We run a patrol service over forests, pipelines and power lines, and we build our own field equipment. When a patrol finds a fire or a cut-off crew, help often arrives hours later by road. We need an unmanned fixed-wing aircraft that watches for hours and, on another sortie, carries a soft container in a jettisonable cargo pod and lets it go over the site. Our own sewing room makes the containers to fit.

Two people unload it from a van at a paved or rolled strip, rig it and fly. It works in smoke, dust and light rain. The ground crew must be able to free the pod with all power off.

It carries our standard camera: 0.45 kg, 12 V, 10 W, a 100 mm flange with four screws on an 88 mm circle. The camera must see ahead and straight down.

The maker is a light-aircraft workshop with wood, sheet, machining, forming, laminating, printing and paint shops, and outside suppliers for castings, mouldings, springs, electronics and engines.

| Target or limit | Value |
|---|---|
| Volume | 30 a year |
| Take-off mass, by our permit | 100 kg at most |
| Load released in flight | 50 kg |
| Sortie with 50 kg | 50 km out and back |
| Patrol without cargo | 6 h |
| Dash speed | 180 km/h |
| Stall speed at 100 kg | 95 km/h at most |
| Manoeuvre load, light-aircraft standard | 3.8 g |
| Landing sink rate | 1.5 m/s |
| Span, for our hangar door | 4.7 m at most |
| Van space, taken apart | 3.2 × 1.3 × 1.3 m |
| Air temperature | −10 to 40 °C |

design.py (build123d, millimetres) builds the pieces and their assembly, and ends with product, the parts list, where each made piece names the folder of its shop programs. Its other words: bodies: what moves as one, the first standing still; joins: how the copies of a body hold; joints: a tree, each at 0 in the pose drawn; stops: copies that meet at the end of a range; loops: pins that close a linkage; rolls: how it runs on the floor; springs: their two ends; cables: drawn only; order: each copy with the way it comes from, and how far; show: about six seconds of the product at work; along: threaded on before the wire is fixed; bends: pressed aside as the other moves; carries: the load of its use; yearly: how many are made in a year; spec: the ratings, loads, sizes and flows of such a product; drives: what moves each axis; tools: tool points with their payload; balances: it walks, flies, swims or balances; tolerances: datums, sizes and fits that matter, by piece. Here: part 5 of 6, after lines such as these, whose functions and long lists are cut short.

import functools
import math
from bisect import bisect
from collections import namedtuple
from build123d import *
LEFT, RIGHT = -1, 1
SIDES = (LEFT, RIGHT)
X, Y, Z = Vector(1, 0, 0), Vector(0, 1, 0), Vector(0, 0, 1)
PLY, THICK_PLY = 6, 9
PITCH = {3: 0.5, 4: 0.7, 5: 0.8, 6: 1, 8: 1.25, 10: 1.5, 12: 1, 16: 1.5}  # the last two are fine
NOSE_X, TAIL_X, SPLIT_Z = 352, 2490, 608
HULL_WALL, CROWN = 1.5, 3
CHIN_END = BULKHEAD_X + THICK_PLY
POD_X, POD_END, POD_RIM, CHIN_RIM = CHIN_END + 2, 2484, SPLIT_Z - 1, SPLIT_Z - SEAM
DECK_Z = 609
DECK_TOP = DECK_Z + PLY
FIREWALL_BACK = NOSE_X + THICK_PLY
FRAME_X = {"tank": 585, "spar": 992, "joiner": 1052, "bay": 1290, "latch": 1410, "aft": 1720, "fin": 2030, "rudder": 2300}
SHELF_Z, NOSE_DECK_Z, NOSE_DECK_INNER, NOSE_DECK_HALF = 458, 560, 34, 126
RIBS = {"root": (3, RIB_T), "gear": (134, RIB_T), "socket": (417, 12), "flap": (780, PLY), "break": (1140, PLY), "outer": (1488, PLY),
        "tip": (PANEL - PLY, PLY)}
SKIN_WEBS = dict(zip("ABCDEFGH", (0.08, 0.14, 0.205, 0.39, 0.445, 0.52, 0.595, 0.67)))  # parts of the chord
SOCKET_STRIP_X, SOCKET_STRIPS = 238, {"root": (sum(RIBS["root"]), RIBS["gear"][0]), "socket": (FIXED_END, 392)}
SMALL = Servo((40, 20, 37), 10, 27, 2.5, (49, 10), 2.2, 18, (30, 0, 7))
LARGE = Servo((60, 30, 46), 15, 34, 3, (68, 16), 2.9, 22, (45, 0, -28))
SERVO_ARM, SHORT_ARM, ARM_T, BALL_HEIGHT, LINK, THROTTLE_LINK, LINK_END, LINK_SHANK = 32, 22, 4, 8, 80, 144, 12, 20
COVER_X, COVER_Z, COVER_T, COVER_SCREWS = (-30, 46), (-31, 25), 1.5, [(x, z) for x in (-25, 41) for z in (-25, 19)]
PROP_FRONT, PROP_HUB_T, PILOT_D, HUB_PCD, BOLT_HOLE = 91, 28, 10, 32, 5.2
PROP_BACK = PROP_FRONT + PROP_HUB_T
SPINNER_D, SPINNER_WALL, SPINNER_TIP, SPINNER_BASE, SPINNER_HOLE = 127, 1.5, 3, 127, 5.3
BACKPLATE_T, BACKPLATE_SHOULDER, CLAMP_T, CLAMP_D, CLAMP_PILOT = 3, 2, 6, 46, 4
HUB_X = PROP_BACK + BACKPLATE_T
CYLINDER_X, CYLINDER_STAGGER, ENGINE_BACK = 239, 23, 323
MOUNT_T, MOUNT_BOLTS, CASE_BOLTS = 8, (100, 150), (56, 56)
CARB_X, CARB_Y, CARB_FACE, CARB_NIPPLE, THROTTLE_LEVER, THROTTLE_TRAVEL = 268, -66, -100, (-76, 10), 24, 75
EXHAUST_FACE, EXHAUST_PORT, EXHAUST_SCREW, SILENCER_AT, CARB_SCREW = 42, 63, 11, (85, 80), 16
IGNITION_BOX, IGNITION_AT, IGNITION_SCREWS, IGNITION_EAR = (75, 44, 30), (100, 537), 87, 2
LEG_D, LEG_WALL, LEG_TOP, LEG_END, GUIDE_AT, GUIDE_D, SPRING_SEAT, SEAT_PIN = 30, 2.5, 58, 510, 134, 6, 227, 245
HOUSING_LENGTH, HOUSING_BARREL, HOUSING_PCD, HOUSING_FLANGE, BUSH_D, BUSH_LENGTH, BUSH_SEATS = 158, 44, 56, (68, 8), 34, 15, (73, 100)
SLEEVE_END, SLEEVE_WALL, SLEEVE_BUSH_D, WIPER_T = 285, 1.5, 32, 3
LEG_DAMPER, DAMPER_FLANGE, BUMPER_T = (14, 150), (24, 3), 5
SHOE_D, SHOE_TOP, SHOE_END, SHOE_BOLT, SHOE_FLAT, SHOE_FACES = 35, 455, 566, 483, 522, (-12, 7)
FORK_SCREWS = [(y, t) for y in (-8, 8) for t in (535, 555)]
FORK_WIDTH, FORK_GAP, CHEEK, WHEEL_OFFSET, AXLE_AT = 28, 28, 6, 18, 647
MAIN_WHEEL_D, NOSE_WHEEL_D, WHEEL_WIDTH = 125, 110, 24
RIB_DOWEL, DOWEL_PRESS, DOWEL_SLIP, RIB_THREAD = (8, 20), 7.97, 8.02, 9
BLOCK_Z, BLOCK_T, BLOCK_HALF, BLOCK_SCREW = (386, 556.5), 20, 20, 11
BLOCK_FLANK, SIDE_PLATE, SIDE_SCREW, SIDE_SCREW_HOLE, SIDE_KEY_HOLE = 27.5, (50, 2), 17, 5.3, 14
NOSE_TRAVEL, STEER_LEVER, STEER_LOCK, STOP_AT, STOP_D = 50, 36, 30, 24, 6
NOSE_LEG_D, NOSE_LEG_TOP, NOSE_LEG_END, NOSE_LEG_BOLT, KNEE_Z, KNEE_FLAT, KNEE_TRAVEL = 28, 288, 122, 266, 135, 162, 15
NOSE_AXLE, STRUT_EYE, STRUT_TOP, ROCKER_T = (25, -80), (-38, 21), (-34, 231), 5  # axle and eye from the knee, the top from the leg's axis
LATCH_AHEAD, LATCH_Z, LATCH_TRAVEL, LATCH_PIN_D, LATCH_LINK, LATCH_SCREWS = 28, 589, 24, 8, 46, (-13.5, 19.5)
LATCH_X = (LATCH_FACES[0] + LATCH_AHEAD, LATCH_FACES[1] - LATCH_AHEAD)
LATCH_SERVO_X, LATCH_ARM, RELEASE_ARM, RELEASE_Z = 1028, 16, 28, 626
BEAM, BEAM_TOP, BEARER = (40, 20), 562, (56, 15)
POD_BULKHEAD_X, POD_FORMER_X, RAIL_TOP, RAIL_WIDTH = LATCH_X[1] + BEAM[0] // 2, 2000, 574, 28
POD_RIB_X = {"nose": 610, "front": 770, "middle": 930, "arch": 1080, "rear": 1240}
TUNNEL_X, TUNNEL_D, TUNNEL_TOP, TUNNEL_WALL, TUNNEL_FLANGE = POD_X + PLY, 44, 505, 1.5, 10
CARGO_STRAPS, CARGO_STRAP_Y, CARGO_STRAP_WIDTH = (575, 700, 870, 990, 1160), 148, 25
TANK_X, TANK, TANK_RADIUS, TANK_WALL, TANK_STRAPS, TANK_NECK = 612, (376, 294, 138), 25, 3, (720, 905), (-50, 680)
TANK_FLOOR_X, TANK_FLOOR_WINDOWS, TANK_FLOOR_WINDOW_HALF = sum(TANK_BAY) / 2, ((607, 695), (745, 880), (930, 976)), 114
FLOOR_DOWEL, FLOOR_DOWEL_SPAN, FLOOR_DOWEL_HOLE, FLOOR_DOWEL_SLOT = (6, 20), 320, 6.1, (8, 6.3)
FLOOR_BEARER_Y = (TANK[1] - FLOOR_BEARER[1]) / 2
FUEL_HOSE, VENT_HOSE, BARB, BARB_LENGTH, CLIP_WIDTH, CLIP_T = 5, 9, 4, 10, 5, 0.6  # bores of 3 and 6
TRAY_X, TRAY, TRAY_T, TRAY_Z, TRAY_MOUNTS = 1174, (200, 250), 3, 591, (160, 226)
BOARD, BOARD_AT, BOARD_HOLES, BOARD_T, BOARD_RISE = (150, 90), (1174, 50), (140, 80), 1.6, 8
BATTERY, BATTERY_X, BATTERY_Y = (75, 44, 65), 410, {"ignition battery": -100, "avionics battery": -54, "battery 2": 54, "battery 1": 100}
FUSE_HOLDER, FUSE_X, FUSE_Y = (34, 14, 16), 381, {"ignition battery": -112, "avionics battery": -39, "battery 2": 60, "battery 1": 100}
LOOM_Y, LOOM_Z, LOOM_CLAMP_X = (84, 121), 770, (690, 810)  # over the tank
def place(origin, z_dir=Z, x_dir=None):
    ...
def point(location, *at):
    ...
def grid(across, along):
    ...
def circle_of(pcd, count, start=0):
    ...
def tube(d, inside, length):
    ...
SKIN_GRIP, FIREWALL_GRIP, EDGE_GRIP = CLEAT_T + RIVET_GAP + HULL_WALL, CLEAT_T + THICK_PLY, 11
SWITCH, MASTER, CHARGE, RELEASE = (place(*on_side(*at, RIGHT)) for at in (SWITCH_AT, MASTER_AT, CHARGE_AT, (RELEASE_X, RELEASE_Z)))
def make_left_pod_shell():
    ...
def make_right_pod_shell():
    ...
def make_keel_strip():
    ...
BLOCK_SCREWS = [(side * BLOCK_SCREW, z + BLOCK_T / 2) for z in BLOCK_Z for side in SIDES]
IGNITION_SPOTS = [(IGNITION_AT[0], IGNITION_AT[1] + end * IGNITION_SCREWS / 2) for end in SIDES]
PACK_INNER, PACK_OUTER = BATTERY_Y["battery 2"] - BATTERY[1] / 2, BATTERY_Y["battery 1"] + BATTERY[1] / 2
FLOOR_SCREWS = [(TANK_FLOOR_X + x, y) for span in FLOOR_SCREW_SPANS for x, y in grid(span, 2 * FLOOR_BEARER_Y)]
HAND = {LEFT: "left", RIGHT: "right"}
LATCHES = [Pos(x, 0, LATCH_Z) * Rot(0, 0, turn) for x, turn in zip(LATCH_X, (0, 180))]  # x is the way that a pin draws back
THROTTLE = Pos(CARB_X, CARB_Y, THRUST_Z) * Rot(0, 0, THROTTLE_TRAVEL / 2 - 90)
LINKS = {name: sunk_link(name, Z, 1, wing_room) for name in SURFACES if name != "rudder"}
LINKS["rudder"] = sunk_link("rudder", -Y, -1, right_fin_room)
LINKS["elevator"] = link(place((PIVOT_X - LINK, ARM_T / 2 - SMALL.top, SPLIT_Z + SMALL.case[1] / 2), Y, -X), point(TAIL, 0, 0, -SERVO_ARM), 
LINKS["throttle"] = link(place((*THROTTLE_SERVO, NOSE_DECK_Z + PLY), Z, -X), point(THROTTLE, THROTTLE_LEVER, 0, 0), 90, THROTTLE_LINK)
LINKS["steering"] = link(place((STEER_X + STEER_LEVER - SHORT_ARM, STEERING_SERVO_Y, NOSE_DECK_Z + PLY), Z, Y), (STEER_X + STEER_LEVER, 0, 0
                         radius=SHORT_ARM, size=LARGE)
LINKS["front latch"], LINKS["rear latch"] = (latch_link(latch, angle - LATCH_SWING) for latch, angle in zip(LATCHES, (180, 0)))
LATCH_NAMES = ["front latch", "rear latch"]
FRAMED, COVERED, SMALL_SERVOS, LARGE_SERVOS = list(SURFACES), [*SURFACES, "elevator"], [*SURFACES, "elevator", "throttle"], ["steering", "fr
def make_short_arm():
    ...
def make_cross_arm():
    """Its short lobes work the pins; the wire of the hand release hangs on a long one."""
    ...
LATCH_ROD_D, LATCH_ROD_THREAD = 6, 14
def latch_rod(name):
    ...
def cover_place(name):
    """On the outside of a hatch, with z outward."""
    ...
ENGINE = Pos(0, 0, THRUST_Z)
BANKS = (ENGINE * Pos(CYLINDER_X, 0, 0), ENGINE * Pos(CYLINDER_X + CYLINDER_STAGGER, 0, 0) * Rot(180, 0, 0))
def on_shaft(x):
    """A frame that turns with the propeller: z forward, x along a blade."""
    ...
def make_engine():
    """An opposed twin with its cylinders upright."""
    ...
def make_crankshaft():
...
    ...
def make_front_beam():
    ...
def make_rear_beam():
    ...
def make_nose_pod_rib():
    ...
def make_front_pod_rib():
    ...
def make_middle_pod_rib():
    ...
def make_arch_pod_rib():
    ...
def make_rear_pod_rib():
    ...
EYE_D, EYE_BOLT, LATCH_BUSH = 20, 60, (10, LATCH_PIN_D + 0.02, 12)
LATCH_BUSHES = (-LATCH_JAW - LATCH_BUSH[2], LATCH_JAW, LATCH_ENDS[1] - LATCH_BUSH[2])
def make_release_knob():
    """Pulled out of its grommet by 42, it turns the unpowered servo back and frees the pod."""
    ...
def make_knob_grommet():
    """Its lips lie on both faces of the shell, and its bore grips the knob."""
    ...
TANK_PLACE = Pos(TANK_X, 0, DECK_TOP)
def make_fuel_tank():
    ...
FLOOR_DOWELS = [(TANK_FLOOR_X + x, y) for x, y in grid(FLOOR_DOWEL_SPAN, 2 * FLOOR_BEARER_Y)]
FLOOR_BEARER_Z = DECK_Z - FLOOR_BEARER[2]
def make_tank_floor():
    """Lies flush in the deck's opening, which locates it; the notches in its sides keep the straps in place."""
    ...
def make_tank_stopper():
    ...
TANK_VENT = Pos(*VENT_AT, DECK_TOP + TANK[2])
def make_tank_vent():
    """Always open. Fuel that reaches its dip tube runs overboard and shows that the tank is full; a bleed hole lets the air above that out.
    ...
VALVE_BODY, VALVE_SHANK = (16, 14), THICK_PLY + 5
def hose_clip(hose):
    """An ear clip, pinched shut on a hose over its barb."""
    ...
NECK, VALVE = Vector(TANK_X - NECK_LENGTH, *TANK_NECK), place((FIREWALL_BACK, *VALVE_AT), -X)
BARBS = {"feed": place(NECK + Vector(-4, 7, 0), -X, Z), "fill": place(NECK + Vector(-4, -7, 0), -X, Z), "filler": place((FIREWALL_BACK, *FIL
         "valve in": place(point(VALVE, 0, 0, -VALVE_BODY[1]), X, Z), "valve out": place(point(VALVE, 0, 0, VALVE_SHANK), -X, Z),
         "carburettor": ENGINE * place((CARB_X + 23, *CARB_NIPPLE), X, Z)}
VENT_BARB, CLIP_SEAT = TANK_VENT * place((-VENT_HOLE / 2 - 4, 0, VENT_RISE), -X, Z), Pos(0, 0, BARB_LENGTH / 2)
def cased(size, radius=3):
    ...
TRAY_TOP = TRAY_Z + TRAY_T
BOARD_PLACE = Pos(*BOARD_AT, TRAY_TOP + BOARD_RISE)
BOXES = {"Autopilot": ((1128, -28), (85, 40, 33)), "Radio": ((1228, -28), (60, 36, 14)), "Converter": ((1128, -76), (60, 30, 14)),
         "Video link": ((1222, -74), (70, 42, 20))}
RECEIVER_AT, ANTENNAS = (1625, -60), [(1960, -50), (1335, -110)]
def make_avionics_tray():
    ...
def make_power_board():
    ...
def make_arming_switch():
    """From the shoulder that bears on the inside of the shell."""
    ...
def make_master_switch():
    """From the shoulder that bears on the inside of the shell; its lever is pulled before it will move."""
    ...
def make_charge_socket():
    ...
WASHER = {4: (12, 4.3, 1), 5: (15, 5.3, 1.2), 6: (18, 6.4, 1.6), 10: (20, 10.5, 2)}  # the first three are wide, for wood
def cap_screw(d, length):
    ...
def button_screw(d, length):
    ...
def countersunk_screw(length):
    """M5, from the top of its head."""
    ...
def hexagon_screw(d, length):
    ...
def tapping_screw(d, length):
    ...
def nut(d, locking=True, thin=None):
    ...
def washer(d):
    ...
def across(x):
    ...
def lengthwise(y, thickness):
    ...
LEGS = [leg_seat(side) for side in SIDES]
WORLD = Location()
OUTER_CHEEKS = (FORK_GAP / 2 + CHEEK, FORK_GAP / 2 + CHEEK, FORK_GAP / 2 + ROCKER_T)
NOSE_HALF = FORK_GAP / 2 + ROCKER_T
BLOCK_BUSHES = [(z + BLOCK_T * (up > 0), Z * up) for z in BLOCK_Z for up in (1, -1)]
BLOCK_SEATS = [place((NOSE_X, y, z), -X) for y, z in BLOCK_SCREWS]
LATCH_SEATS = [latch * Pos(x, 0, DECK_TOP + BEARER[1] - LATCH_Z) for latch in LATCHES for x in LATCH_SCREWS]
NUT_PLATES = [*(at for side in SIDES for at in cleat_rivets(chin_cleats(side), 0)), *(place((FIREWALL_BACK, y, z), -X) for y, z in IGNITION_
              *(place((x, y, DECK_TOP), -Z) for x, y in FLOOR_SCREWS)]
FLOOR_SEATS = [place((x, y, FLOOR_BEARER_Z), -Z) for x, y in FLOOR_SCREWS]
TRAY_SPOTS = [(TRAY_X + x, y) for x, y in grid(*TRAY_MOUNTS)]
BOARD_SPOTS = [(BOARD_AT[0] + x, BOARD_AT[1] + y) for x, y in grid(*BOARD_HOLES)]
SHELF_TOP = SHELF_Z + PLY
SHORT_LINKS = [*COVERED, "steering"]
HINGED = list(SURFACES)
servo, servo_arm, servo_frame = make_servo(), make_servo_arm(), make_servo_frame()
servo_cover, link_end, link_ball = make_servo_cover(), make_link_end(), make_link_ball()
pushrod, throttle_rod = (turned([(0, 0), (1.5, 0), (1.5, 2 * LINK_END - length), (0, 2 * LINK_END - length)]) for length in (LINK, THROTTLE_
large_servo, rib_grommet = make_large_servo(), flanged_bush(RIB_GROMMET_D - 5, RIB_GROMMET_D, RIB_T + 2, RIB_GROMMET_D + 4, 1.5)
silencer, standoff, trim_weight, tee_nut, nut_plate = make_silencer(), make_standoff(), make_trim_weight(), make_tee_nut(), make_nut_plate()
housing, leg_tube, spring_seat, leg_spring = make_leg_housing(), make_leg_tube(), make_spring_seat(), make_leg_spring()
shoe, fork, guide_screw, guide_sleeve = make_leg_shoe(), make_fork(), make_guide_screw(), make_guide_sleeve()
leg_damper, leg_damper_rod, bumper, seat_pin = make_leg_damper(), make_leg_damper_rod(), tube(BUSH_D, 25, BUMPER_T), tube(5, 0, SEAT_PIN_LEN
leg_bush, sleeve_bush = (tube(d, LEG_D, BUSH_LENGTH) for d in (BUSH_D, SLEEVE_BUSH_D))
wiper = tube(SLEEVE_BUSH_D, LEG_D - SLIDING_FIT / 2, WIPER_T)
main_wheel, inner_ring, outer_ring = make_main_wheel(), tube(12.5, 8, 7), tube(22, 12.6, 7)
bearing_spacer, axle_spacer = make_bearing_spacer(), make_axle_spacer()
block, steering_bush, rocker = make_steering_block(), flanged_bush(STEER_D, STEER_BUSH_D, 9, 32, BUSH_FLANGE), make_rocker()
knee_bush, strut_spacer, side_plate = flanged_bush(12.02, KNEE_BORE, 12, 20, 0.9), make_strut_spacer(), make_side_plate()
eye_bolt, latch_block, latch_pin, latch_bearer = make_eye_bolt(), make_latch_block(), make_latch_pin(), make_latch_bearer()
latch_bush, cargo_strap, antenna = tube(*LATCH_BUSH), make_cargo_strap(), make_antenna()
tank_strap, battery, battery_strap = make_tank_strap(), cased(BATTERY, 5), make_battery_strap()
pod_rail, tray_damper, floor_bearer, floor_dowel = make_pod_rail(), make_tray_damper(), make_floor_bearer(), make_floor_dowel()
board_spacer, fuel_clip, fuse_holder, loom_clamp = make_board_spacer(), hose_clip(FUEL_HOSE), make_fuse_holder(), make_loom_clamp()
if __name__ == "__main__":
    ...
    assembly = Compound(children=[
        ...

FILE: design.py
        *[LINKS[name].servo * servo for name in SMALL_SERVOS],  # Servo
        *[LINKS[name].arm * servo_arm for name in SMALL_SERVOS],  # Servo arm
        *[LINKS[name].servo * large_servo for name in LARGE_SERVOS],  # Large servo
        LINKS["steering"].arm * make_short_arm(),  # Short arm-1
        LINKS["front latch"].arm * make_cross_arm(),  # Cross arm-1
        *[LINKS[name].servo * servo_frame for name in FRAMED],  # Servo frame
        *[LINKS[name].servo * servo_cover for name in COVERED],  # Servo cover
        *[cover_place(name) * Pos(x, y) * tapping_screw(2.9, 13) for name in COVERED for x, y in COVER_SCREWS],  # Cover screw
        *[LINKS[name].servo * Pos(SMALL.shaft + x, y, SMALL.tab) * tapping_screw(SMALL.screw, 9.5) for name in SMALL_SERVOS for x, y in grid(*SMALL.holes)],  # Servo screw
        *[LINKS[name].servo * Pos(LARGE.shaft + x, y, LARGE.tab) * tapping_screw(LARGE.screw, 9.5) for name in LARGE_SERVOS for x, y in grid(*LARGE.holes)],  # Large servo screw
        *[LINKS[name].rod * pushrod for name in SHORT_LINKS],  # Pushrod
        LINKS["throttle"].rod * throttle_rod,  # Throttle rod-1
        LINKS["front latch"].rod * latch_rod("front latch"),  # Front latch rod-1
        LINKS["rear latch"].rod * latch_rod("rear latch"),  # Rear latch rod-1
        *[end * link_end for one in LINKS.values() for end in one.ends],  # Link end
        *[end * place((LINK_SHANK, 0, 0), X) * nut(3, False) for one in LINKS.values() for end in one.ends],  # Link nut
        *[end * link_ball for one in LINKS.values() for end in one.ends],  # Link ball
        *[end * Pos(0, 0, BALL_HEIGHT / 2) * cap_screw(3, 12) for one in LINKS.values() for end in one.ends],  # Link screw

        ENGINE * make_engine(),  # Engine-1
        on_shaft(HUB_X) * make_crankshaft(),  # Crankshaft-1
        *[bank * silencer for bank in BANKS],  # Silencer
        *[bank * place((side * EXHAUST_SCREW, EXHAUST_FACE + 8, EXHAUST_PORT), Y) * cap_screw(5, 20) for bank in BANKS for side in SIDES],  # Silencer screw
        ENGINE * make_carburettor(),  # Carburettor-1
        THROTTLE * make_throttle_lever(),  # Throttle lever-1
        ENGINE * lengthwise(CARB_FACE - CARB_PLATE_T / 2, CARB_PLATE_T) * make_carburettor_plate(),  # Carburettor plate-1
        ENGINE * make_air_filter(),  # Air filter-1
        *[ENGINE * place((CARB_X + side * CARB_SCREW, CARB_FACE - CARB_PLATE_T - 9, 0), -Y) * cap_screw(5, 80) for side in SIDES],  # Carburettor screw
        ENGINE * across(ENGINE_BACK) * make_engine_plate(),  # Engine plate-1
        *[ENGINE * place((ENGINE_BACK + MOUNT_T, y, z), X) * cap_screw(6, 20) for y, z in grid(*CASE_BOLTS)],  # Crankcase screw
        *[ENGINE * place((ENGINE_BACK + MOUNT_T, y, z), X) * standoff for y, z in grid(*MOUNT_BOLTS)],  # Standoff
        *[ENGINE * place((FIREWALL_BACK, y, z), X) * washer(6) for y, z in grid(*MOUNT_BOLTS)],  # Mount washer
        *[ENGINE * place((FIREWALL_BACK + WASHER[6][2], y, z), X) * hexagon_screw(6, 50) for y, z in grid(*MOUNT_BOLTS)],  # Mount bolt
        *[ENGINE * place((ENGINE_BACK, y, z), -X) * nut(6) for y, z in grid(*MOUNT_BOLTS)],  # Mount nut
        IGNITION * make_ignition_box(),  # Ignition box-1
        *[place((NOSE_X - IGNITION_EAR, y, z), -X) * cap_screw(4, 16) for y, z in IGNITION_SPOTS],  # Ignition screw
        on_shaft(PROP_BACK) * make_backplate(),  # Backplate-1
        on_shaft(PROP_BACK) * make_propeller(),  # Propeller-1
        on_shaft(PROP_FRONT) * make_propeller_clamp(),  # Propeller clamp-1
        *[on_shaft(PROP_FRONT - CLAMP_T) * Pos(x, y) * cap_screw(5, 50) for x, y in circle_of(HUB_PCD, 6)],  # Propeller bolt
        on_shaft(SPINNER_TIP) * Rot(180, 0, 0) * make_spinner(),  # Spinner-1
        on_shaft(SPINNER_TIP) * button_screw(5, 12),  # Spinner screw-1

        *[leg * housing for leg in LEGS],  # Leg housing
        *[leg * Pos(x, y, -HOUSING_FLANGE[1]) * Rot(180, 0, 0) * cap_screw(5, 18) for leg in LEGS for x, y in circle_of(HOUSING_PCD, 4, 45)],  # Housing screw
        *[leg * guide_sleeve for leg in LEGS],  # Guide sleeve
        *[leg * Pos(0, 0, -BUSH_SEATS[0]) * leg_bush for leg in LEGS],  # Leg bush
        *[leg * Pos(0, 0, -SLEEVE_SEAT - BUSH_LENGTH) * sleeve_bush for leg in LEGS],  # Sleeve bush
        *[leg * Pos(0, 0, -SLEEVE_END) * wiper for leg in LEGS],  # Wiper
        *[leg * Pos(0, 0, -BUMPER_T) * bumper for leg in LEGS],  # Bumper
        *[leg * place((side * HOUSING_BARREL / 2, 0, -GUIDE_AT), X * side) * guide_screw for leg in LEGS for side in SIDES],  # Guide screw
        *[leg * leg_tube for leg in LEGS],  # Leg tube
        *[leg * Pos(0, 0, -SPRING_SEAT) * spring_seat for leg in LEGS],  # Spring seat
        *[leg * place((0, -SEAT_PIN_LENGTH / 2, -SEAT_PIN), Y) * seat_pin for leg in LEGS],  # Seat pin
        *[leg * Pos(0, 0, -SPRING_SEAT) * leg_spring for leg in LEGS],  # Leg spring
        *[leg * leg_damper for leg in LEGS],  # Leg damper
        *[leg * leg_damper_rod for leg in LEGS],  # Leg damper rod
        *[leg * shoe for leg in LEGS],  # Leg shoe
        *[leg * place((SHOE_D / 2, 0, -SHOE_BOLT), X) * button_screw(5, 45) for leg in LEGS],  # Shoe bolt
        *[leg * place((-SHOE_D / 2, 0, -SHOE_BOLT), -X) * nut(5) for leg in LEGS],  # Shoe nut
        *[leg * fork for leg in LEGS],  # Fork
        *[leg * place((SHOE_FACES[0], y, -t), -X) * button_screw(4, 30) for leg in LEGS for y, t in FORK_SCREWS],  # Fork screw
        *[axle * main_wheel for axle in AXLES[:2]],  # Main wheel
        AXLES[2] * make_nose_wheel(),  # Nose wheel-1
        *[axle * Pos(0, 0, z) * outer_ring for axle in AXLES for z in (-WHEEL_WIDTH / 2, WHEEL_WIDTH / 2 - 7)],  # Outer ring
        *[axle * Pos(0, 0, z) * inner_ring for axle in AXLES for z in (-WHEEL_WIDTH / 2, WHEEL_WIDTH / 2 - 7)],  # Inner ring
        *[axle * Pos(0, 0, 7 - WHEEL_WIDTH / 2) * bearing_spacer for axle in AXLES],  # Bearing spacer
        *[axle * Pos(0, 0, z) * axle_spacer for axle in AXLES for z in (-FORK_GAP / 2, WHEEL_WIDTH / 2)],  # Axle spacer
        *[axle * Pos(0, 0, cheek) * button_screw(8, 50) for axle, cheek in zip(AXLES, OUTER_CHEEKS)],  # Axle
        *[axle * place((0, 0, -cheek), -Z) * nut(8) for axle, cheek in zip(AXLES, OUTER_CHEEKS)],  # Axle nut

        *[NOSE * Pos(0, 0, z) * block for z in BLOCK_Z],  # Steering block
        *[at * Pos(0, 0, WASHER[5][2]) * button_screw(5, 18) for at in BLOCK_SEATS],  # Block screw
        *[place((CHIN_END, y, z), X) * countersunk_screw(20) for y, z in BLOCK_SCREWS],  # Bulkhead screw
        *[NOSE * lengthwise(side * (BLOCK_FLANK + SIDE_PLATE[1] / 2), SIDE_PLATE[1]) * side_plate for side in SIDES],  # Side plate
        *[NOSE * place((x, side * (BLOCK_FLANK + SIDE_PLATE[1]), z), Y * side) * button_screw(5, 12) for side in SIDES for x, z in SIDE_SCREWS],  # Side screw, thread lock
        *[NOSE * place((0, 0, z), up) * steering_bush for z, up in BLOCK_BUSHES],  # Steering bush
        NOSE * make_steering_tube(),  # Steering tube-1
        NOSE * Pos(0, 0, COLLAR_Z) * make_thrust_collar(),  # Thrust collar-1
        NOSE * Pos(0, 0, COLLAR_Z + BUMPER_SEAT) * tube(*NOSE_BUMPER),  # Nose bumper-1
        NOSE * Pos(0, 0, COLLAR_Z + COLLAR_T) * make_nose_spring(),  # Nose spring-1
        NOSE * Pos(0, 0, WASHER_Z) * tube(*SPRING_WASHER),  # Spring washer-1
        NOSE * Pos(0, 0, COLLAR_BOLT) * make_nose_damper(),  # Nose damper-1
        NOSE * Pos(0, 0, STEER_PIN) * make_nose_damper_rod(),  # Nose damper rod-1
        NOSE * Pos(0, 0, STEER_ARM_TOP - STEER_ARM_T) * make_steering_arm(),  # Steering arm-1
        NOSE * place((0, -STEER_PIN_LENGTH / 2, STEER_PIN), Y) * tube(5, 0, STEER_PIN_LENGTH),  # Steering pin-1
        NOSE * Pos(-STOP_AT, 0, BLOCK_Z[1] + BLOCK_T) * make_stop_screw(),  # Stop screw-1
        NOSE * place((0, -STEER_HUB / 2, COLLAR_BOLT), -Y) * cap_screw(5, 45),  # Cross bolt-1
        NOSE * place((0, STEER_HUB / 2, COLLAR_BOLT), Y) * nut(5),  # Cross nut-1
        NOSE * make_nose_leg(),  # Nose leg-1
        NOSE * place((0, -NOSE_LEG_D / 2, NOSE_LEG_BOLT), -Y) * button_screw(5, 35),  # Nose leg bolt-1
        NOSE * place((0, NOSE_LEG_D / 2, NOSE_LEG_BOLT), Y) * nut(5),  # Nose leg nut-1
        *[place(KNEE + Y * side * KNEE_HALF, Y * side) * knee_bush for side in SIDES],  # Knee bush
        place(KNEE - Y * FORK_GAP / 2, Y) * make_knee_sleeve(),  # Knee sleeve-1
        *[Pos(KNEE) * lengthwise(side * (FORK_GAP + ROCKER_T) / 2, ROCKER_T) * rocker for side in SIDES],  # Rocker
        place(KNEE - Y * NOSE_HALF, -Y) * button_screw(8, 50),  # Knee bolt-1
        place(KNEE + Y * NOSE_HALF, Y) * nut(8),  # Knee nut-1
        Pos(STRUT_HEAD) * make_strut_lug(),  # Strut lug-1
        NOSE * place((NOSE_LEG_D / 2, 0, STRUT_TOP[1] + LUG_SCREW), X) * button_screw(5, 35),  # Lug screw-1
        STRUT * make_damper(),  # Damper-1
        STRUT * make_damper_rod(),  # Damper rod-1
        STRUT * Pos(0, 0, -STRUT_SEAT - DIE_SPRING_FITTED) * make_strut_spring(),  # Strut spring-1
        STRUT * Pos(0, 0, -FOOT_TOP) * make_strut_foot(),  # Strut foot-1
        STRUT * make_strut_barrel(),  # Strut barrel-1
        *[place(STRUT_FOOT + Y * side * FORK_GAP / 2, -Y * side) * strut_spacer for side in SIDES],  # Strut spacer
        place(STRUT_FOOT - Y * FORK_GAP / 2, Y) * make_strut_sleeve(),  # Strut sleeve-1
        place(STRUT_HEAD - Y * LUG_HALF, -Y) * button_screw(5, 20),  # Strut head bolt-1
        place(STRUT_FOOT - Y * NOSE_HALF, -Y) * button_screw(5, 45),  # Strut foot bolt-1
        *[place(at, Y) * nut(5) for at in (STRUT_HEAD + Y * LUG_HALF, STRUT_FOOT + Y * NOSE_HALF)],  # Strut nut

        WORLD * make_left_pod_shell(),  # Left pod shell-1
        WORLD * make_right_pod_shell(),  # Right pod shell-1
        WORLD * make_keel_strip(),  # Keel strip-1
        Pos(TUNNEL_X, 0, 0) * make_wheel_tunnel(),  # Wheel tunnel-1
        across(POD_X) * make_pod_front(),  # Pod front-1
        across(POD_BULKHEAD_X) * make_pod_bulkhead(),  # Pod bulkhead-1
        across(POD_FORMER_X) * make_pod_former(),  # Pod former-1
        across(POD_END - PLY) * make_pod_end(),  # Pod end-1
        across(POD_RIB_X["nose"]) * make_nose_pod_rib(),  # Nose pod rib-1
        across(POD_RIB_X["front"]) * make_front_pod_rib(),  # Front pod rib-1
        across(POD_RIB_X["middle"]) * make_middle_pod_rib(),  # Middle pod rib-1
        across(POD_RIB_X["arch"]) * make_arch_pod_rib(),  # Arch pod rib-1
        across(POD_RIB_X["rear"]) * make_rear_pod_rib(),  # Rear pod rib-1
        Pos(LATCH_X[0], 0, BEAM_TOP) * make_front_beam(),  # Front beam-1
        Pos(LATCH_X[1], 0, BEAM_TOP) * make_rear_beam(),  # Rear beam-1
        *[Pos(0, 0, RAIL_TOP - PLY * (side == RIGHT)) * Rot(180 * (side == LEFT), 0, 0) * pod_rail for side in SIDES],  # Pod rail
        *[Pos(x, 0, RAIL_TOP) * cargo_strap for x in CARGO_STRAPS],  # Cargo strap
        *[latch * eye_bolt for latch in LATCHES],  # Eye bolt
        *[latch * place((-LATCH_BUSH[2] / 2, 0, 0), X) * latch_bush for latch in LATCHES],  # Eye bush
        *[place((x, 0, z), up) * washer(10) for x in LATCH_X for z, up in ((BEAM_TOP, Z), (BEAM_TOP - BEAM[1], -Z))],  # Eye washer
        *[place((x, 0, z), up) * Pos(0, 0, WASHER[10][2]) * nut(10, False) for x in LATCH_X for z, up in ((BEAM_TOP, Z), (BEAM_TOP - BEAM[1], -Z))],  # Eye nut
        *[latch * latch_block for latch in LATCHES],  # Latch block
        *[latch * place((x, 0, 0), X) * latch_bush for latch in LATCHES for x in LATCH_BUSHES],  # Latch bush
        *[latch * latch_pin for latch in LATCHES],  # Latch pin

        *[latch * Pos(0, 0, DECK_TOP - LATCH_Z) * latch_bearer for latch in LATCHES],  # Latch bearer
        *[at * washer(5) for at in (*BLOCK_SEATS, *LATCH_SEATS)],  # Wide washer
        *[at * Pos(0, 0, WASHER[5][2]) * button_screw(5, 30) for at in LATCH_SEATS],  # Latch screw
        RELEASE * make_release_knob(),  # Release knob-1
        RELEASE * make_knob_grommet(),  # Knob grommet-1

        Pos(0, 0, DECK_Z) * make_tank_floor(),  # Tank floor-1
        *[Pos(TANK_FLOOR_X, side * FLOOR_BEARER_Y, FLOOR_BEARER_Z) * floor_bearer for side in SIDES],  # Floor bearer
        *[Pos(x, y, DECK_TOP) * floor_dowel for x, y in FLOOR_DOWELS],  # Floor dowel
        *[at * washer(4) for at in FLOOR_SEATS],  # Floor washer
        *[at * Pos(0, 0, WASHER[4][2]) * button_screw(4, 30) for at in FLOOR_SEATS],  # Floor screw
        TANK_PLACE * make_fuel_tank(),  # Fuel tank-1
        place(NECK, -X, Y) * make_tank_stopper(),  # Tank stopper-1
        TANK_VENT * make_tank_vent(),  # Tank vent-1
        *[barb * CLIP_SEAT * fuel_clip for barb in BARBS.values()],  # Hose clip
        VENT_BARB * CLIP_SEAT * hose_clip(VENT_HOSE),  # Vent clip-1
        *[Pos(x, 0, DECK_TOP) * tank_strap for x in TANK_STRAPS],  # Tank strap
        *[Pos(BATTERY_X, y, SHELF_TOP) * battery for y in BATTERY_Y.values()],  # Battery
        *[Pos(BATTERY_X, side * (PACK_INNER + PACK_OUTER) / 2, SHELF_TOP) * battery_strap for side in SIDES],  # Battery strap
        *[Pos(FUSE_X, y, NOSE_DECK_Z) * fuse_holder for name, y in FUSE_Y.items() if name.endswith("battery")],  # Small fuse holder
        *[Pos(FUSE_X, y, NOSE_DECK_Z) * fuse_holder for name, y in FUSE_Y.items() if name.startswith("battery")],  # Main fuse holder
        *[Pos(x, 0, 0) * loom_clamp for x in LOOM_CLAMP_X],  # Loom clamp
        Pos(TRAY_X, 0, TRAY_Z) * make_avionics_tray(),  # Avionics tray-1
        *[Pos(x, y, TRAY_TOP) * tray_damper for x, y in TRAY_SPOTS],  # Tray damper
        *[place((x, y, TRAY_Z), -Z) * button_screw(4, 8) for x, y in TRAY_SPOTS],  # Tray screw
        *[Pos(x, y, DECK_TOP) * button_screw(4, 12) for x, y in TRAY_SPOTS],  # Damper screw
        BOARD_PLACE * make_power_board(),  # Power board-1
        *[Pos(x, y, TRAY_TOP) * board_spacer for x, y in BOARD_SPOTS],  # Board spacer
        *[place((x, y, z), up) * button_screw(3, 6) for z, up in ((TRAY_Z, -Z), (TRAY_TOP + BOARD_RISE + BOARD_T, Z)) for x, y in BOARD_SPOTS],  # Board screw
        Pos(*BOXES["Autopilot"][0], TRAY_TOP) * cased(BOXES["Autopilot"][1]),  # Autopilot-1
        Pos(*BOXES["Radio"][0], TRAY_TOP) * cased(BOXES["Radio"][1]),  # Radio-1
        Pos(*BOXES["Converter"][0], TRAY_TOP) * cased(BOXES["Converter"][1]),  # Converter-1
        Pos(*BOXES["Video link"][0], TRAY_TOP) * cased(BOXES["Video link"][1]),  # Video link-1
        Pos(*RECEIVER_AT, DECK_TOP) * tube(60, 0, 16),  # Satellite receiver-1
        *[Pos(x, y, DECK_TOP) * antenna for x, y in ANTENNAS],  # Antenna
        SWITCH * make_arming_switch(),  # Arming switch-1
        SWITCH * Pos(0, 0, HULL_WALL) * nut(6, False, 3.2),  # Switch nut-1
        MASTER * make_master_switch(),  # Master switch-1
        MASTER * Pos(0, 0, HULL_WALL) * nut(12, False, 6),  # Master nut-1
        CHARGE * make_charge_socket(),  # Charge socket-1
        CHARGE * Pos(0, 0, HULL_WALL) * nut(16, False, 8),  # Socket nut-1
    ])


# ---------------------------------------------------------------- the product

def copies(name, first=1, last=None):
    return [f"{name}-{k}" for k in range(first, (last or first) + 1)]


def one(*names, k=1):
    return [f"{name}-{k}" for name in names]


def share(name, k, each):
    """The copies of the k-th set, where each set has so many."""
    return copies(name, (k - 1) * each + 1, k * each)


def made(material, finish, *names):
    return {name: {"folder": name.lower().replace(" ", "_"), "material": material, "finish": finish} for name in names}


def bought(what, *names, **more):
    return {name: {"bought": what, **more} for name in names}


def thread(d, start, end, male=False):
    return {"male": male, "d": d, "pitch": PITCH[d], "from": list(start), "to": list(end)}


def joined(how, piece, *others):
    return [[piece, other, how] for other in others]


def put(pieces, source, travel):
    return {"put": [pieces] if isinstance(pieces, str) else pieces, "from": list(Vector(source).normalized()), "travel": travel}


def along_path(pieces, *moves):
    return {"put": pieces, "path": [list(move) for move in moves]}


def first(piece):
    return {"put": [piece]}


def group(name, *parts):
    return {"group": name, "steps": list(parts)}


def hinge(name, on, moves, at, axis, **more):
    return {"name": name, "type": "hinge", "on": on, "moves": moves, "at": list(at), "axis": list(axis), **more}


def slide(name, on, moves, at, axis, travel, **more):
    return {"name": name, "type": "slide", "on": on, "moves": moves, "at": list(at), "axis": list(axis), "range": [0, travel], **more}


GREY, RED, BRIGHT, BLACK = "#b4b8bc paint", "#701218 paint", "aluminium", "#161618 anodised"
ALLOY, STRONG_ALLOY = "aluminium 6061-T6", "aluminium 7075-T6"
NUMBER = {name: k for k, name in enumerate(LINKS, 1)}
FRAMES = [f"{name.capitalize()} frame" for name in FRAME_X]
RIB_NAMES = [f"{name.capitalize()} rib" for name in RIBS]
WEB_NAMES = [f"Skin web {letter}" for letter in SKIN_WEBS]
LOWER_STRIPS, UPPER_STRIPS = ([f"{face} {bay} strip" for bay in SOCKET_STRIPS] for face in ("Lower", "Upper"))
POD_RIBS = [f"{name.capitalize()} pod rib" for name in POD_RIB_X]
WHEELS = {"left wheel": "Main wheel-1", "right wheel": "Main wheel-2", "nose wheel": "Nose wheel-1"}
SERVO, TWIN = "brushless servo 7.4 V 3 A, 40 x 20 case, 6 N m, with arm", "two-stroke twin petrol engine 170 cm3 13 kW"
LARGE_SERVO, CARB = "brushless servo 7.4 V 5 A, 60 x 30 case, 10 N m, with arm", "diaphragm carburettor"
GIMBAL = "visible and infrared camera with Ethernet, on a gimbal with two brushless motors, 12 V 10 W"
STRUT_DAMPER, MAIN_DAMPER, NOSE_DAMPER = "oil damper with spring flange, 12 stroke", "oil damper 14 x 150, 55 stroke", "oil rebound damper 14 x 115, 50 stroke"
LINED = {"finish": "#6a6a66 plastic", "material": "PTFE"}

PIECES = {
    **made("PC", GREY, "Left shell", "Right shell", "Left chin", "Right chin", "Left upper skin", "Left lower skin",
           "Right upper skin", "Right lower skin",
           "Left fin skin", "Right fin skin", "Fin cap", "Tail skin A", "Tail skin B"),
    **made("PC", RED, "Left pod shell", "Right pod shell"),
    **made("plywood", "plywood", "Bulkhead", *FRAMES, "Tail frame", "Firewall brace", "Nose deck", "Steering deck", "Battery shelf", "Main deck", "Girder",
           "Longeron", "Tail longeron", *RIB_NAMES[2:-1], "Spar web", "Web doubler", "Lower fin rib", "Upper fin rib", "Pod bulkhead", "Pod former",
           *POD_RIBS, "Pod rail"),
    **made("plywood", GREY, "Firewall", "Tip rib", "Rear spar", "Fin post", "Tail rib", "Tail tip rib", "Tail inner rib", "Tail spar"),
    **made("plywood", RED, "Pod front", "Pod end"),
    **made("cedar", GREY, "Left flap", "Right flap", "Left aileron", "Right aileron", "Rudder"),
    **made("cedar", "cedar", "Left nose strip", "Right nose strip"),
    **made("spruce", "spruce", "Fin block"),
    **made("foam", "#e8e4d4 plastic", *WEB_NAMES, *LOWER_STRIPS, *UPPER_STRIPS),
    **made("beech", "beech", "Propeller", "Front beam", "Rear beam", "Latch bearer", "Hinge block", "Fin nose rod", "Tail nose rod"),
    **made("PA12", GREY, "Tail stub", "Fin foot", "Servo cover"),
    **made("PA12", "black plastic", "Servo frame", "Imager mount", "Wheel tunnel"),
    **made("aluminium 5052-H32", BRIGHT, "Cleat", "Roof cleat", "Pod tab", "Carburettor plate"),
    **made(ALLOY, "polished aluminium", "Spinner"),
    **made(STRONG_ALLOY, BRIGHT, "Spar cap", *RIB_NAMES[:2], "Rib cheek", "Joiner", "Rear joiner", "Fin tube", "Fin dowel", "Tail tube", "Rocker",
           "Engine plate"),
    **made(STRONG_ALLOY, BLACK, "Leg tube", "Guide sleeve", "Steering tube"),
    **made(ALLOY, BRIGHT, "Centre socket", "Wing socket", "Root bush", "Gear plate", "Horn", "Tail horn", "Tail plug", "Standoff", "Backplate",
           "Propeller clamp", "Leg housing", "Spring seat",
           "Leg shoe", "Fork", "Bearing spacer", "Axle spacer", "Steering block", "Steering arm", "Thrust collar", "Nose leg", "Strut lug",
           "Strut foot", "Strut barrel", "Strut spacer", "Latch block"),
    **made("stainless steel 303", "stainless steel", "Knee sleeve", "Strut sleeve", "Latch pin"),
    **made("spring steel", "blackened steel", "Leg spring", "Nose spring"),
    **made("mild steel S235", "zinc steel", "Trim weight"),
    **made("HDPE", "white plastic", "Fuel tank"),
    **made("phenolic laminate", "#8a6a3a plastic", "Avionics tray"),
    **made("FR4", "green", "Power board"),
    **made("plywood", "plywood", "Tank floor"),
    **made("spruce", "spruce", "Floor bearer"),
    **made(STRONG_ALLOY, BRIGHT, "Side plate"),

    **bought(TWIN, "Engine", finish="cast aluminium", material="aluminium A356", grams=3050,
             threads=[*(thread(6, (ENGINE_BACK, y, z), (ENGINE_BACK - 16, y, z)) for y, z in grid(*CASE_BOLTS)),
                      *(thread(5, (CARB_X + side * CARB_SCREW, -44, 0), (CARB_X + side * CARB_SCREW, -28, 0)) for side in SIDES),
                      *(thread(5, *(point(ENGINE.inverse() * bank, side * EXHAUST_SCREW, y, EXHAUST_PORT) for y in (EXHAUST_FACE, EXHAUST_FACE - 15)))
                        for bank in BANKS for side in SIDES)]),
    **bought(TWIN, "Crankshaft", finish="polished aluminium", material="steel C45", grams=700,
             threads=[thread(5, (x, y, 0), (x, y, -18)) for x, y in circle_of(HUB_PCD, 6)]),
    **bought("silencer with stack for an 85 cm3 cylinder", "Silencer", finish="cast aluminium", material=ALLOY, grams=170),
    **bought(CARB, "Carburettor", finish="cast aluminium", material="aluminium A380", grams=170),
    **bought(CARB, "Throttle lever", finish="zinc steel", material="steel DC01", grams=12,
             threads=[thread(3, (THROTTLE_LEVER, 0, LEVER_TOP), (THROTTLE_LEVER, 0, LEVER_TOP - ARM_T))]),
    **bought("wire-mesh intake dust filter in an aluminium body", "Air filter", finish="#c4c2b6 paint", material=ALLOY, grams=55),
    **bought("twin electronic ignition 7.4 V 1 A", "Ignition box", finish=BRIGHT, material=ALLOY, grams=190),
    **bought(SERVO, "Servo", finish=BLACK, material=ALLOY, grams=70),
    **bought(SERVO, "Servo arm", finish=BRIGHT, material=ALLOY, grams=10,
             threads=[thread(3, (SERVO_ARM, 0, SMALL.top), (SERVO_ARM, 0, SMALL.top - ARM_T))]),
    **bought(LARGE_SERVO, "Large servo", finish=BLACK, material=ALLOY, grams=200),
    **bought(LARGE_SERVO, "Short arm", finish=BRIGHT, material=ALLOY, grams=8,
             threads=[thread(3, (SHORT_ARM, 0, LARGE.top), (SHORT_ARM, 0, LARGE.top - ARM_T))]),
    **bought(LARGE_SERVO, "Cross arm", finish=BRIGHT, material=ALLOY, grams=12,
             threads=[thread(3, (side * LATCH_ARM, 0, LARGE.top), (side * LATCH_ARM, 0, LARGE.top - ARM_T)) for side in SIDES]),
    **{f"{name.capitalize()} rod": {"bought": f"carbon pushrod 6 x {length:.0f} with M3 ends", "finish": "black plastic", "material": "carbon fibre",
                                    "grams": round(length / 25),
                                    "threads": [thread(3, (0, 0, z), (0, 0, z - LATCH_ROD_THREAD), True) for z in (0, LATCH_ROD_THREAD - length)]}
       for name in LATCH_NAMES for length in [LINKS[name].length - 2 * LINK_END]},
    **bought("ball link M3", "Link end", finish="black plastic", material="PA6-GF30", grams=1,
             threads=[thread(3, (LINK_SHANK, 0, 0), (LINK_END - 2, 0, 0))]),
    **bought("ball link M3", "Link ball", finish="stainless steel", material="stainless steel 304", grams=2),
    **bought("point hinge 5 mm in aluminium 7075, with a steel pin", "Hinge fork", "Hinge eye", finish=BRIGHT, material=STRONG_ALLOY, grams=2),
    **bought(GIMBAL, "Imager base", "Imager yoke", finish="black paint", material=ALLOY, grams=120),
    **bought(GIMBAL, "Imager ball", finish="black paint", material=ALLOY, grams=210),
    **bought("pitot probe with pressure sensor 5 V", "Pitot probe", finish=BRIGHT, material=ALLOY, grams=25),
    **bought("polyurethane wheel 125 x 24 for 608 bearings", "Main wheel", finish="black plastic", material="PA6", grams=190),
    **bought("polyurethane wheel 110 x 24 for 608 bearings", "Nose wheel", finish="black plastic", material="PA6", grams=160),
    **bought("BEARING 608", "Outer ring", "Inner ring"),
    **bought("PTFE-lined bush 30 x 34 x 15", "Leg bush", grams=20, **LINED),
    **bought("PTFE-lined bush 30 x 32 x 15", "Sleeve bush", grams=10, **LINED),
    **bought("PTFE-lined bush 8 x 10 x 12", "Latch bush", "Eye bush", grams=2.5, **LINED),
    **bought("PTFE-lined flanged bush 24 x 27 x 10", "Steering bush", grams=9, **LINED),
    **bought("rubber buffer ring 25 x 34 x 5", "Bumper", finish="black rubber", material="rubber NBR", grams=3),
    **bought("rubber buffer ring 27 x 33 x 15, 90 Shore A", "Nose bumper", finish="black rubber", material="rubber NBR", grams=4),
    **bought("rubber grommet 9 x 12 x 1.5", "Vent grommet", finish="black rubber", material="rubber NBR", grams=1),
    **bought("rubber grommet 5 x 8 x 1.5", "Knob grommet", finish="black rubber", material="rubber NBR", grams=0.5),
    **bought("rubber grommet 20 x 25 x 7", "Rib grommet", finish="black rubber", material="rubber NBR", grams=2),
    **bought("soft rubber grommet 18 x 26 x 5, 40 Shore A", "Plug grommet", finish="black rubber", material="rubber NBR", grams=3),
    **bought("rod wiper 30 x 32 x 3", "Wiper", finish="black rubber", material="rubber NBR", grams=1),
    **bought("polymer flanged bush 12 x 14 x 13", "Knee bush", finish="#d8d0a0 plastic", material="acetal (POM)", grams=1),
    **bought("polymer flanged bush 16 x 18 x 14", "Tail bush", finish="#d8d0a0 plastic", material="acetal (POM)", grams=1),
    **bought("dog-point pan screw DIN 922 M8", "Guide screw", finish="stainless steel", material="stainless steel 304", grams=8,
             threads=[thread(8, (0, 0, 0), (0, 0, -GUIDE_THREAD), True)]),
    **bought("shoulder screw ISO 7379 6 x 12, M5", "Stop screw", finish="blackened steel", material="alloy steel 42CrMo4", grams=6,
             threads=[thread(5, (0, 0, 0), (0, 0, -9.5), True)]),
    **bought("washer ISO 7089, 25 x 44 x 4", "Spring washer", finish="zinc steel", material="steel C45", grams=32),
    **bought("die spring ISO 10243 20 x 51, 181 N/mm", "Strut spring", finish="blackened steel", material="spring steel", grams=52),
    **bought("bonded self-locking nut plate M4", "Nut plate", finish="stainless steel", material="stainless steel 304", grams=1.2,
             threads=[thread(4, (0, 0, 0), (0, 0, -5))]),
    **bought("pronged tee nut M6 x 9", "Tee nut", finish=GREY, material="steel DC01", grams=4, threads=[thread(6, (0, 0, -8), (0, 0, 1.3))]),
    **bought("beech dowel {} x {}, chamfered".format(*FLOOR_DOWEL), "Floor dowel", finish="beech", material="beech", grams=0.4),
    **bought("wide washer ISO 7093, 4.3 x 12", "Floor washer", finish="zinc steel", material="steel DC01", grams=0.8),
    **bought("wide washer ISO 7093, 5.3 x 15", "Wide washer", finish="zinc steel", material="steel DC01", grams=1.5),
    **bought("wide washer ISO 7093, 6.4 x 18", "Mount washer", finish="zinc steel", material="steel DC01", grams=3),
    **bought("self-closing fuel filler for an 8 hole, with barb", "Filler", finish=BRIGHT, material=ALLOY, grams=6),
    **bought("anti-siphon petrol valve with an M8 bulkhead shank and two barbs, opens at 3 kPa", "Fuel valve", finish=BRIGHT, material=ALLOY, grams=12,
             threads=[thread(8, (0, 0, 0), (0, 0, VALVE_SHANK), True)]),
    **bought("stepless ear hose clip for 5 mm hose", "Hose clip", finish="stainless steel", material="stainless steel 304", grams=0.6),
    **bought("stepless ear hose clip for 9 mm hose", "Vent clip", finish="stainless steel", material="stainless steel 304", grams=1),
    **bought(STRUT_DAMPER, "Damper", finish="blackened steel", material="steel C45", grams=36),
    **bought(STRUT_DAMPER, "Damper rod", finish="chrome", material="steel C45", grams=6,
             threads=[thread(4, (0, 0, -FOOT_TOP), (0, 0, -FOOT_TOP - FOOT_THREAD), True)]),
    **bought(MAIN_DAMPER, "Leg damper", finish=BLACK, material=ALLOY, grams=70),
    **bought(MAIN_DAMPER, "Leg damper rod", finish="chrome", material="steel C45", grams=20,
             threads=[thread(5, (0, 0, -SPRING_SEAT), (0, 0, 2 - SEAT_THREAD - SPRING_SEAT), True)]),
    **bought(NOSE_DAMPER, "Nose damper", finish=BLACK, material=ALLOY, grams=50),
    **bought(NOSE_DAMPER, "Nose damper rod", finish="chrome", material="steel C45", grams=16),
    **bought(f"eye bolt DIN 444 LB M10 x {EYE_BOLT}", "Eye bolt", finish="zinc steel", material="bolt steel 23MnB4", grams=52,
             threads=[thread(10, (0, 0, -14), (0, 0, -EYE_BOLT), True)]),
    **bought("pull knob with a 5.3 shank, on a 1.5 steel wire", "Release knob", finish="red plastic", material="PA6", grams=3),
    **bought("keyed panel socket, 19 poles 5 A", "Wing receptacle", finish="black plastic", material="PA6-GF30", grams=12),
    **bought("keyed panel plug, 19 poles 5 A", "Wing plug", finish="black plastic", material="PA6-GF30", grams=12),
    **bought("tank stopper with felt clunk, feed and fill barbs", "Tank stopper", finish="brass", material="rubber NBR", grams=40),
    **bought("open push-in overflow vent for a 12 hole, with dip tube and barb", "Tank vent", finish="black plastic", material="rubber NBR", grams=6),
    **bought("glass-epoxy strip 25 x 0.5, cut from the roll", "Spine strip", "Keel strip", finish="#c8cca0 plastic", material="FR4", grams=42),
    **bought("lashing strap 25 x 800 with cam buckle, 2.5 kN", "Cargo strap", finish="black fabric", material="fabric", grams=35),
    **bought("hook-and-loop strap 20 x 1000", "Tank strap", finish="black fabric", material="fabric", grams=15),
    **bought("hook-and-loop strap 20 x 400", "Battery strap", finish="black fabric", material="fabric", grams=6),
    **bought("lithium-ion battery pack 7.4 V 15 Ah with protection, balancer and thermistor", "Battery", finish="black plastic", material="PVC", grams=450),
    **bought("sealed two-way holder with mini blade fuses 5 A and 5 A", "Small fuse holder", finish="black plastic", material="PA6", grams=10),
    **bought("sealed two-way holder with mini blade fuses 30 A and 5 A", "Main fuse holder", finish="black plastic", material="PA6", grams=10),
    **bought("cushioned flat cable clamp 37 x 7 with a bonding foot", "Loom clamp", finish="black plastic", material="PA6", grams=6),
    **bought("rubber bobbin 15 x 15, M4", "Tray damper", finish="black rubber", material="rubber NR", grams=6,
             threads=[thread(4, (0, 0, 0), (0, 0, 6.5)), thread(4, (0, 0, 15), (0, 0, 8.5))]),
    **bought("hexagon spacer M3 x 8", "Board spacer", finish="brass", material="brass C360", grams=1,
             threads=[thread(3, (0, 0, 0), (0, 0, BOARD_RISE))]),
    **bought("autopilot 5 V 3 W, 16 outputs", "Autopilot", finish="#d06018 plastic", material="ABS", grams=81),
    **bought("telemetry radio 5 V 4 W", "Radio", finish=BRIGHT, material=ALLOY, grams=35),
    **bought("step-up converter 7.4 V to 12 V 2 A", "Converter", finish=BRIGHT, material=ALLOY, grams=40),
    **bought("video and data radio with Ethernet, 12 V 5 W", "Video link", finish=BRIGHT, material=ALLOY, grams=70),
    **bought("satellite receiver with compass 5 V", "Satellite receiver", finish="black plastic", material="ABS", grams=48),
    **bought("telemetry antenna on a foot", "Antenna", finish="black plastic", material="ABS", grams=25),
    **bought("toggle switch 6 A with M6 bush", "Arming switch", finish="chrome", material="PA6", grams=5,
             threads=[thread(6, (0, 0, 0), (0, 0, 8), True)]),
    **bought("locking toggle switch, 3 poles 30 A, with M12 x 1 bush", "Master switch", finish="chrome", material="PA6", grams=50,
             threads=[thread(12, (0, 0, 0), (0, 0, 11), True)]),
    **bought("keyed charge socket with cap, 16 poles 5 A, M16 x 1.5", "Charge socket", finish="black plastic", material="PA6-GF30", grams=14,
             threads=[thread(16, (0, 0, 0), (0, 0, 13), True)]),
    **bought("ISO4035 M6", "Switch nut"),
    **bought("ISO4035 M8", "Valve nut"),
    **bought("ISO4035 M12x1", "Master nut"),
    **bought("ISO4035 M16x1.5", "Socket nut"),
    **bought("blind rivet ISO 15977 4 x 8, dome head, for a grip of 3 to 5", "Skin rivet", finish=GREY, material="aluminium 5052-H32", grams=0.5, set=True),
    **bought(f"RIVET 4x{FIREWALL_GRIP:g}", "Firewall rivet", finish=GREY, material="aluminium 5052-H32"),
    **bought(f"RIVET 4x{EDGE_GRIP:g}", "Edge rivet", finish=GREY, material="aluminium 5052-H32"),
    **bought(f"ROD M3x{LINK - 2 * LINK_END}", "Pushrod"),
    **bought(f"ROD M3x{THROTTLE_LINK - 2 * LINK_END}", "Throttle rod"),
    **bought("ISO2338 6x40", "Drive pin"),
    **bought("ISO2338 {}x{}".format(*RIB_DOWEL), "Rib dowel"),
    **bought(f"ISO2338 5x{SEAT_PIN_LENGTH}", "Seat pin"),
    **bought(f"ISO2338 5x{STEER_PIN_LENGTH}", "Steering pin"),
    **bought("INSERT M4x8", "Stub insert"),
    **bought("TAPPING 2.9x9.5", "Imager screw", "Large servo screw"),
    **bought("TAPPING 2.9x13", "Cover screw"),
    **bought("TAPPING 2.2x9.5", "Servo screw"),
    **bought("ISO4762 M3x12", "Link screw"),
    **bought("ISO4762 M4x12", "Stub screw"),
    **bought("ISO4762 M4x16", "Ignition screw"),
    **bought("ISO10642 M5x20", "Bulkhead screw"),
    **bought("ISO4762 M5x45", "Cross bolt"),
    **bought("ISO4762 M5x18", "Housing screw"),
    **bought("ISO4762 M5x20", "Silencer screw"),
    **bought("ISO4762 M5x50", "Propeller bolt"),
    **bought("ISO4762 M5x80", "Carburettor screw"),
    **bought("ISO4762 M6x20", "Crankcase screw"),
    **bought("ISO4017 M6x50", "Mount bolt"),
    **bought("ISO4762 M6x65", "Trim screw"),
    **bought("ISO4762 M4x6", "Wing screw"),
    **bought("ISO7380 M3x6", "Board screw"),
    **bought("ISO7380 M4x8", "Tray screw"),
    **bought("ISO7380 M4x8", "Chin screw", finish=GREY),
    **bought("ISO7380 M4x12", "Damper screw"),
    **bought("ISO7380 M4x30", "Fork screw", "Floor screw"),
    **bought("ISO7380 M5x12", "Spinner screw", "Rib screw", finish="stainless steel"),
    **bought("ISO7380 M5x12", "Side screw, thread lock"),
    **bought("ISO7380 M5x16", "Tail screw", finish="blackened steel"),
    **bought("ISO7380 M5x18", "Block screw"),
    **bought("ISO7380 M5x30", "Latch screw"),
    **bought("ISO7380 M5x20", "Strut head bolt", finish="blackened steel"),
    **bought("ISO7380 M5x35", "Nose leg bolt", "Lug screw", finish="blackened steel"),
    **bought("ISO7380 M5x45", "Shoe bolt", "Strut foot bolt", finish="blackened steel"),
    **bought("ISO7380 M8x50", "Axle", "Knee bolt", finish="blackened steel"),
    **bought("ISO7040 M5", "Cross nut"),
    **bought("ISO7040 M5", "Shoe nut", "Nose leg nut", "Strut nut", finish="blackened steel"),
    **bought("ISO7040 M6", "Mount nut"),
    **bought("ISO7040 M8", "Axle nut", "Knee nut", finish="blackened steel"),
    **bought("ISO4032 M3", "Link nut"),
    **bought("ISO4032 M10", "Eye nut"),
    **bought("ISO7089 M10", "Eye washer"),
}


def servo_unit(name):
    if name in SMALL_SERVOS:
        return one("Servo", "Servo arm", k=NUMBER[name])
    return ["Large servo-1", "Short arm-1"] if name == "steering" else ["Large servo-2", "Cross arm-1"]


def link_pivot(name, end):
    return one("Link ball", "Link screw", k=2 * NUMBER[name] - 1 + end)


def link_rod(name):
    return f"Pushrod-{SHORT_LINKS.index(name) + 1}" if name in SHORT_LINKS else f"{name.capitalize()} rod-1"


def axle_parts(k):
    return [*one("Axle", "Axle nut", "Bearing spacer", k=k), *share("Axle spacer", k, 2), *share("Inner ring", k, 2)]


def tail_half(k):
    return [*one("Tail skin A", "Tail skin B", "Tail tip rib", "Tail inner rib", "Tail spar", "Tail nose rod", k=k), *share("Tail rib", k, 2)]


CRANK = {name: "latch" if name in LATCH_NAMES else name for name in LINKS}  # the servo that works each link
BODIES = {
    "frame": ["Main deck-1"],
    "propeller": [*one("Crankshaft", "Backplate", "Propeller", "Propeller clamp", "Spinner", "Spinner screw"), *copies("Propeller bolt", 1, 6)],
    **{name: [f"{name.capitalize()}-1", f"Horn-{NUMBER[name]}", *share("Hinge eye", NUMBER[name], 3), *link_pivot(name, 1)] for name in HINGED},
    "elevator": [*one("Tail tube", "Tail horn", "Drive pin"), *copies("Tail plug", 1, 2), *copies("Tail screw", 1, 2), *tail_half(1), *tail_half(2),
                 *link_pivot("elevator", 1)],
    "steering": [*one("Steering arm", "Steering pin", "Nose damper rod"), *link_pivot("steering", 1)],
    "nose leg": [*one("Steering tube", "Thrust collar", "Nose bumper", "Nose damper", "Cross bolt", "Cross nut", "Nose leg", "Nose leg bolt", "Nose leg nut",
                      "Strut lug", "Lug screw", "Strut head bolt", "Strut nut"), *copies("Knee bush", 1, 2)],
    "throttle": ["Throttle lever-1", *link_pivot("throttle", 1)],
    **{name: [f"Latch pin-{k}", *link_pivot(name, 1)] for k, name in enumerate(LATCH_NAMES, 1)},
    **{f"{name} arm": [servo_unit(name)[1], *link_pivot(name, 0)] for name in LINKS if name not in LATCH_NAMES},
    "latch arm": ["Cross arm-1", *link_pivot("front latch", 0), *link_pivot("rear latch", 0)],
    **{f"{name} rod": [link_rod(name), *share("Link end", k, 2), *share("Link nut", k, 2)] for name, k in NUMBER.items()},
    **{f"{HAND[side]} leg": [*one("Leg tube", "Spring seat", "Seat pin", "Leg damper rod", "Leg shoe", "Shoe bolt", "Shoe nut", "Fork", k=k),
                             *share("Fork screw", k, 4), *axle_parts(k)] for k, side in enumerate(SIDES, 1)},
    "rocker": [*copies("Rocker", 1, 2), *one("Knee sleeve", "Knee bolt", "Knee nut", "Strut sleeve", "Strut foot bolt"), "Strut nut-2",
               *copies("Strut spacer", 1, 2), *axle_parts(3)],
    "damper": ["Damper-1"],
    "damper rod": one("Damper rod", "Strut foot", "Strut barrel"),
    **{name: [tyre, *share("Outer ring", k, 2)] for k, (name, tyre) in enumerate(WHEELS.items(), 1)},
    "imager yoke": ["Imager yoke-1"],
    "imager ball": ["Imager ball-1"],
    "pod": [*one("Left pod shell", "Right pod shell", "Pod front", "Pod bulkhead", "Pod former", "Pod end", *POD_RIBS, "Front beam", "Rear beam"),
            *one("Keel strip", "Wheel tunnel"), *copies("Pod rail", 1, 2), *copies("Cargo strap", 1, len(CARGO_STRAPS)), *copies("Eye bolt", 1, 2), *copies("Eye bush", 1, 2),
            *copies("Eye washer", 1, 4), *copies("Eye nut", 1, 4)],
}


CLEATS = 6  # on each side
FLOOR_NUTS = copies("Nut plate", len(NUT_PLATES) - len(FLOOR_SCREWS) + 1, len(NUT_PLATES))
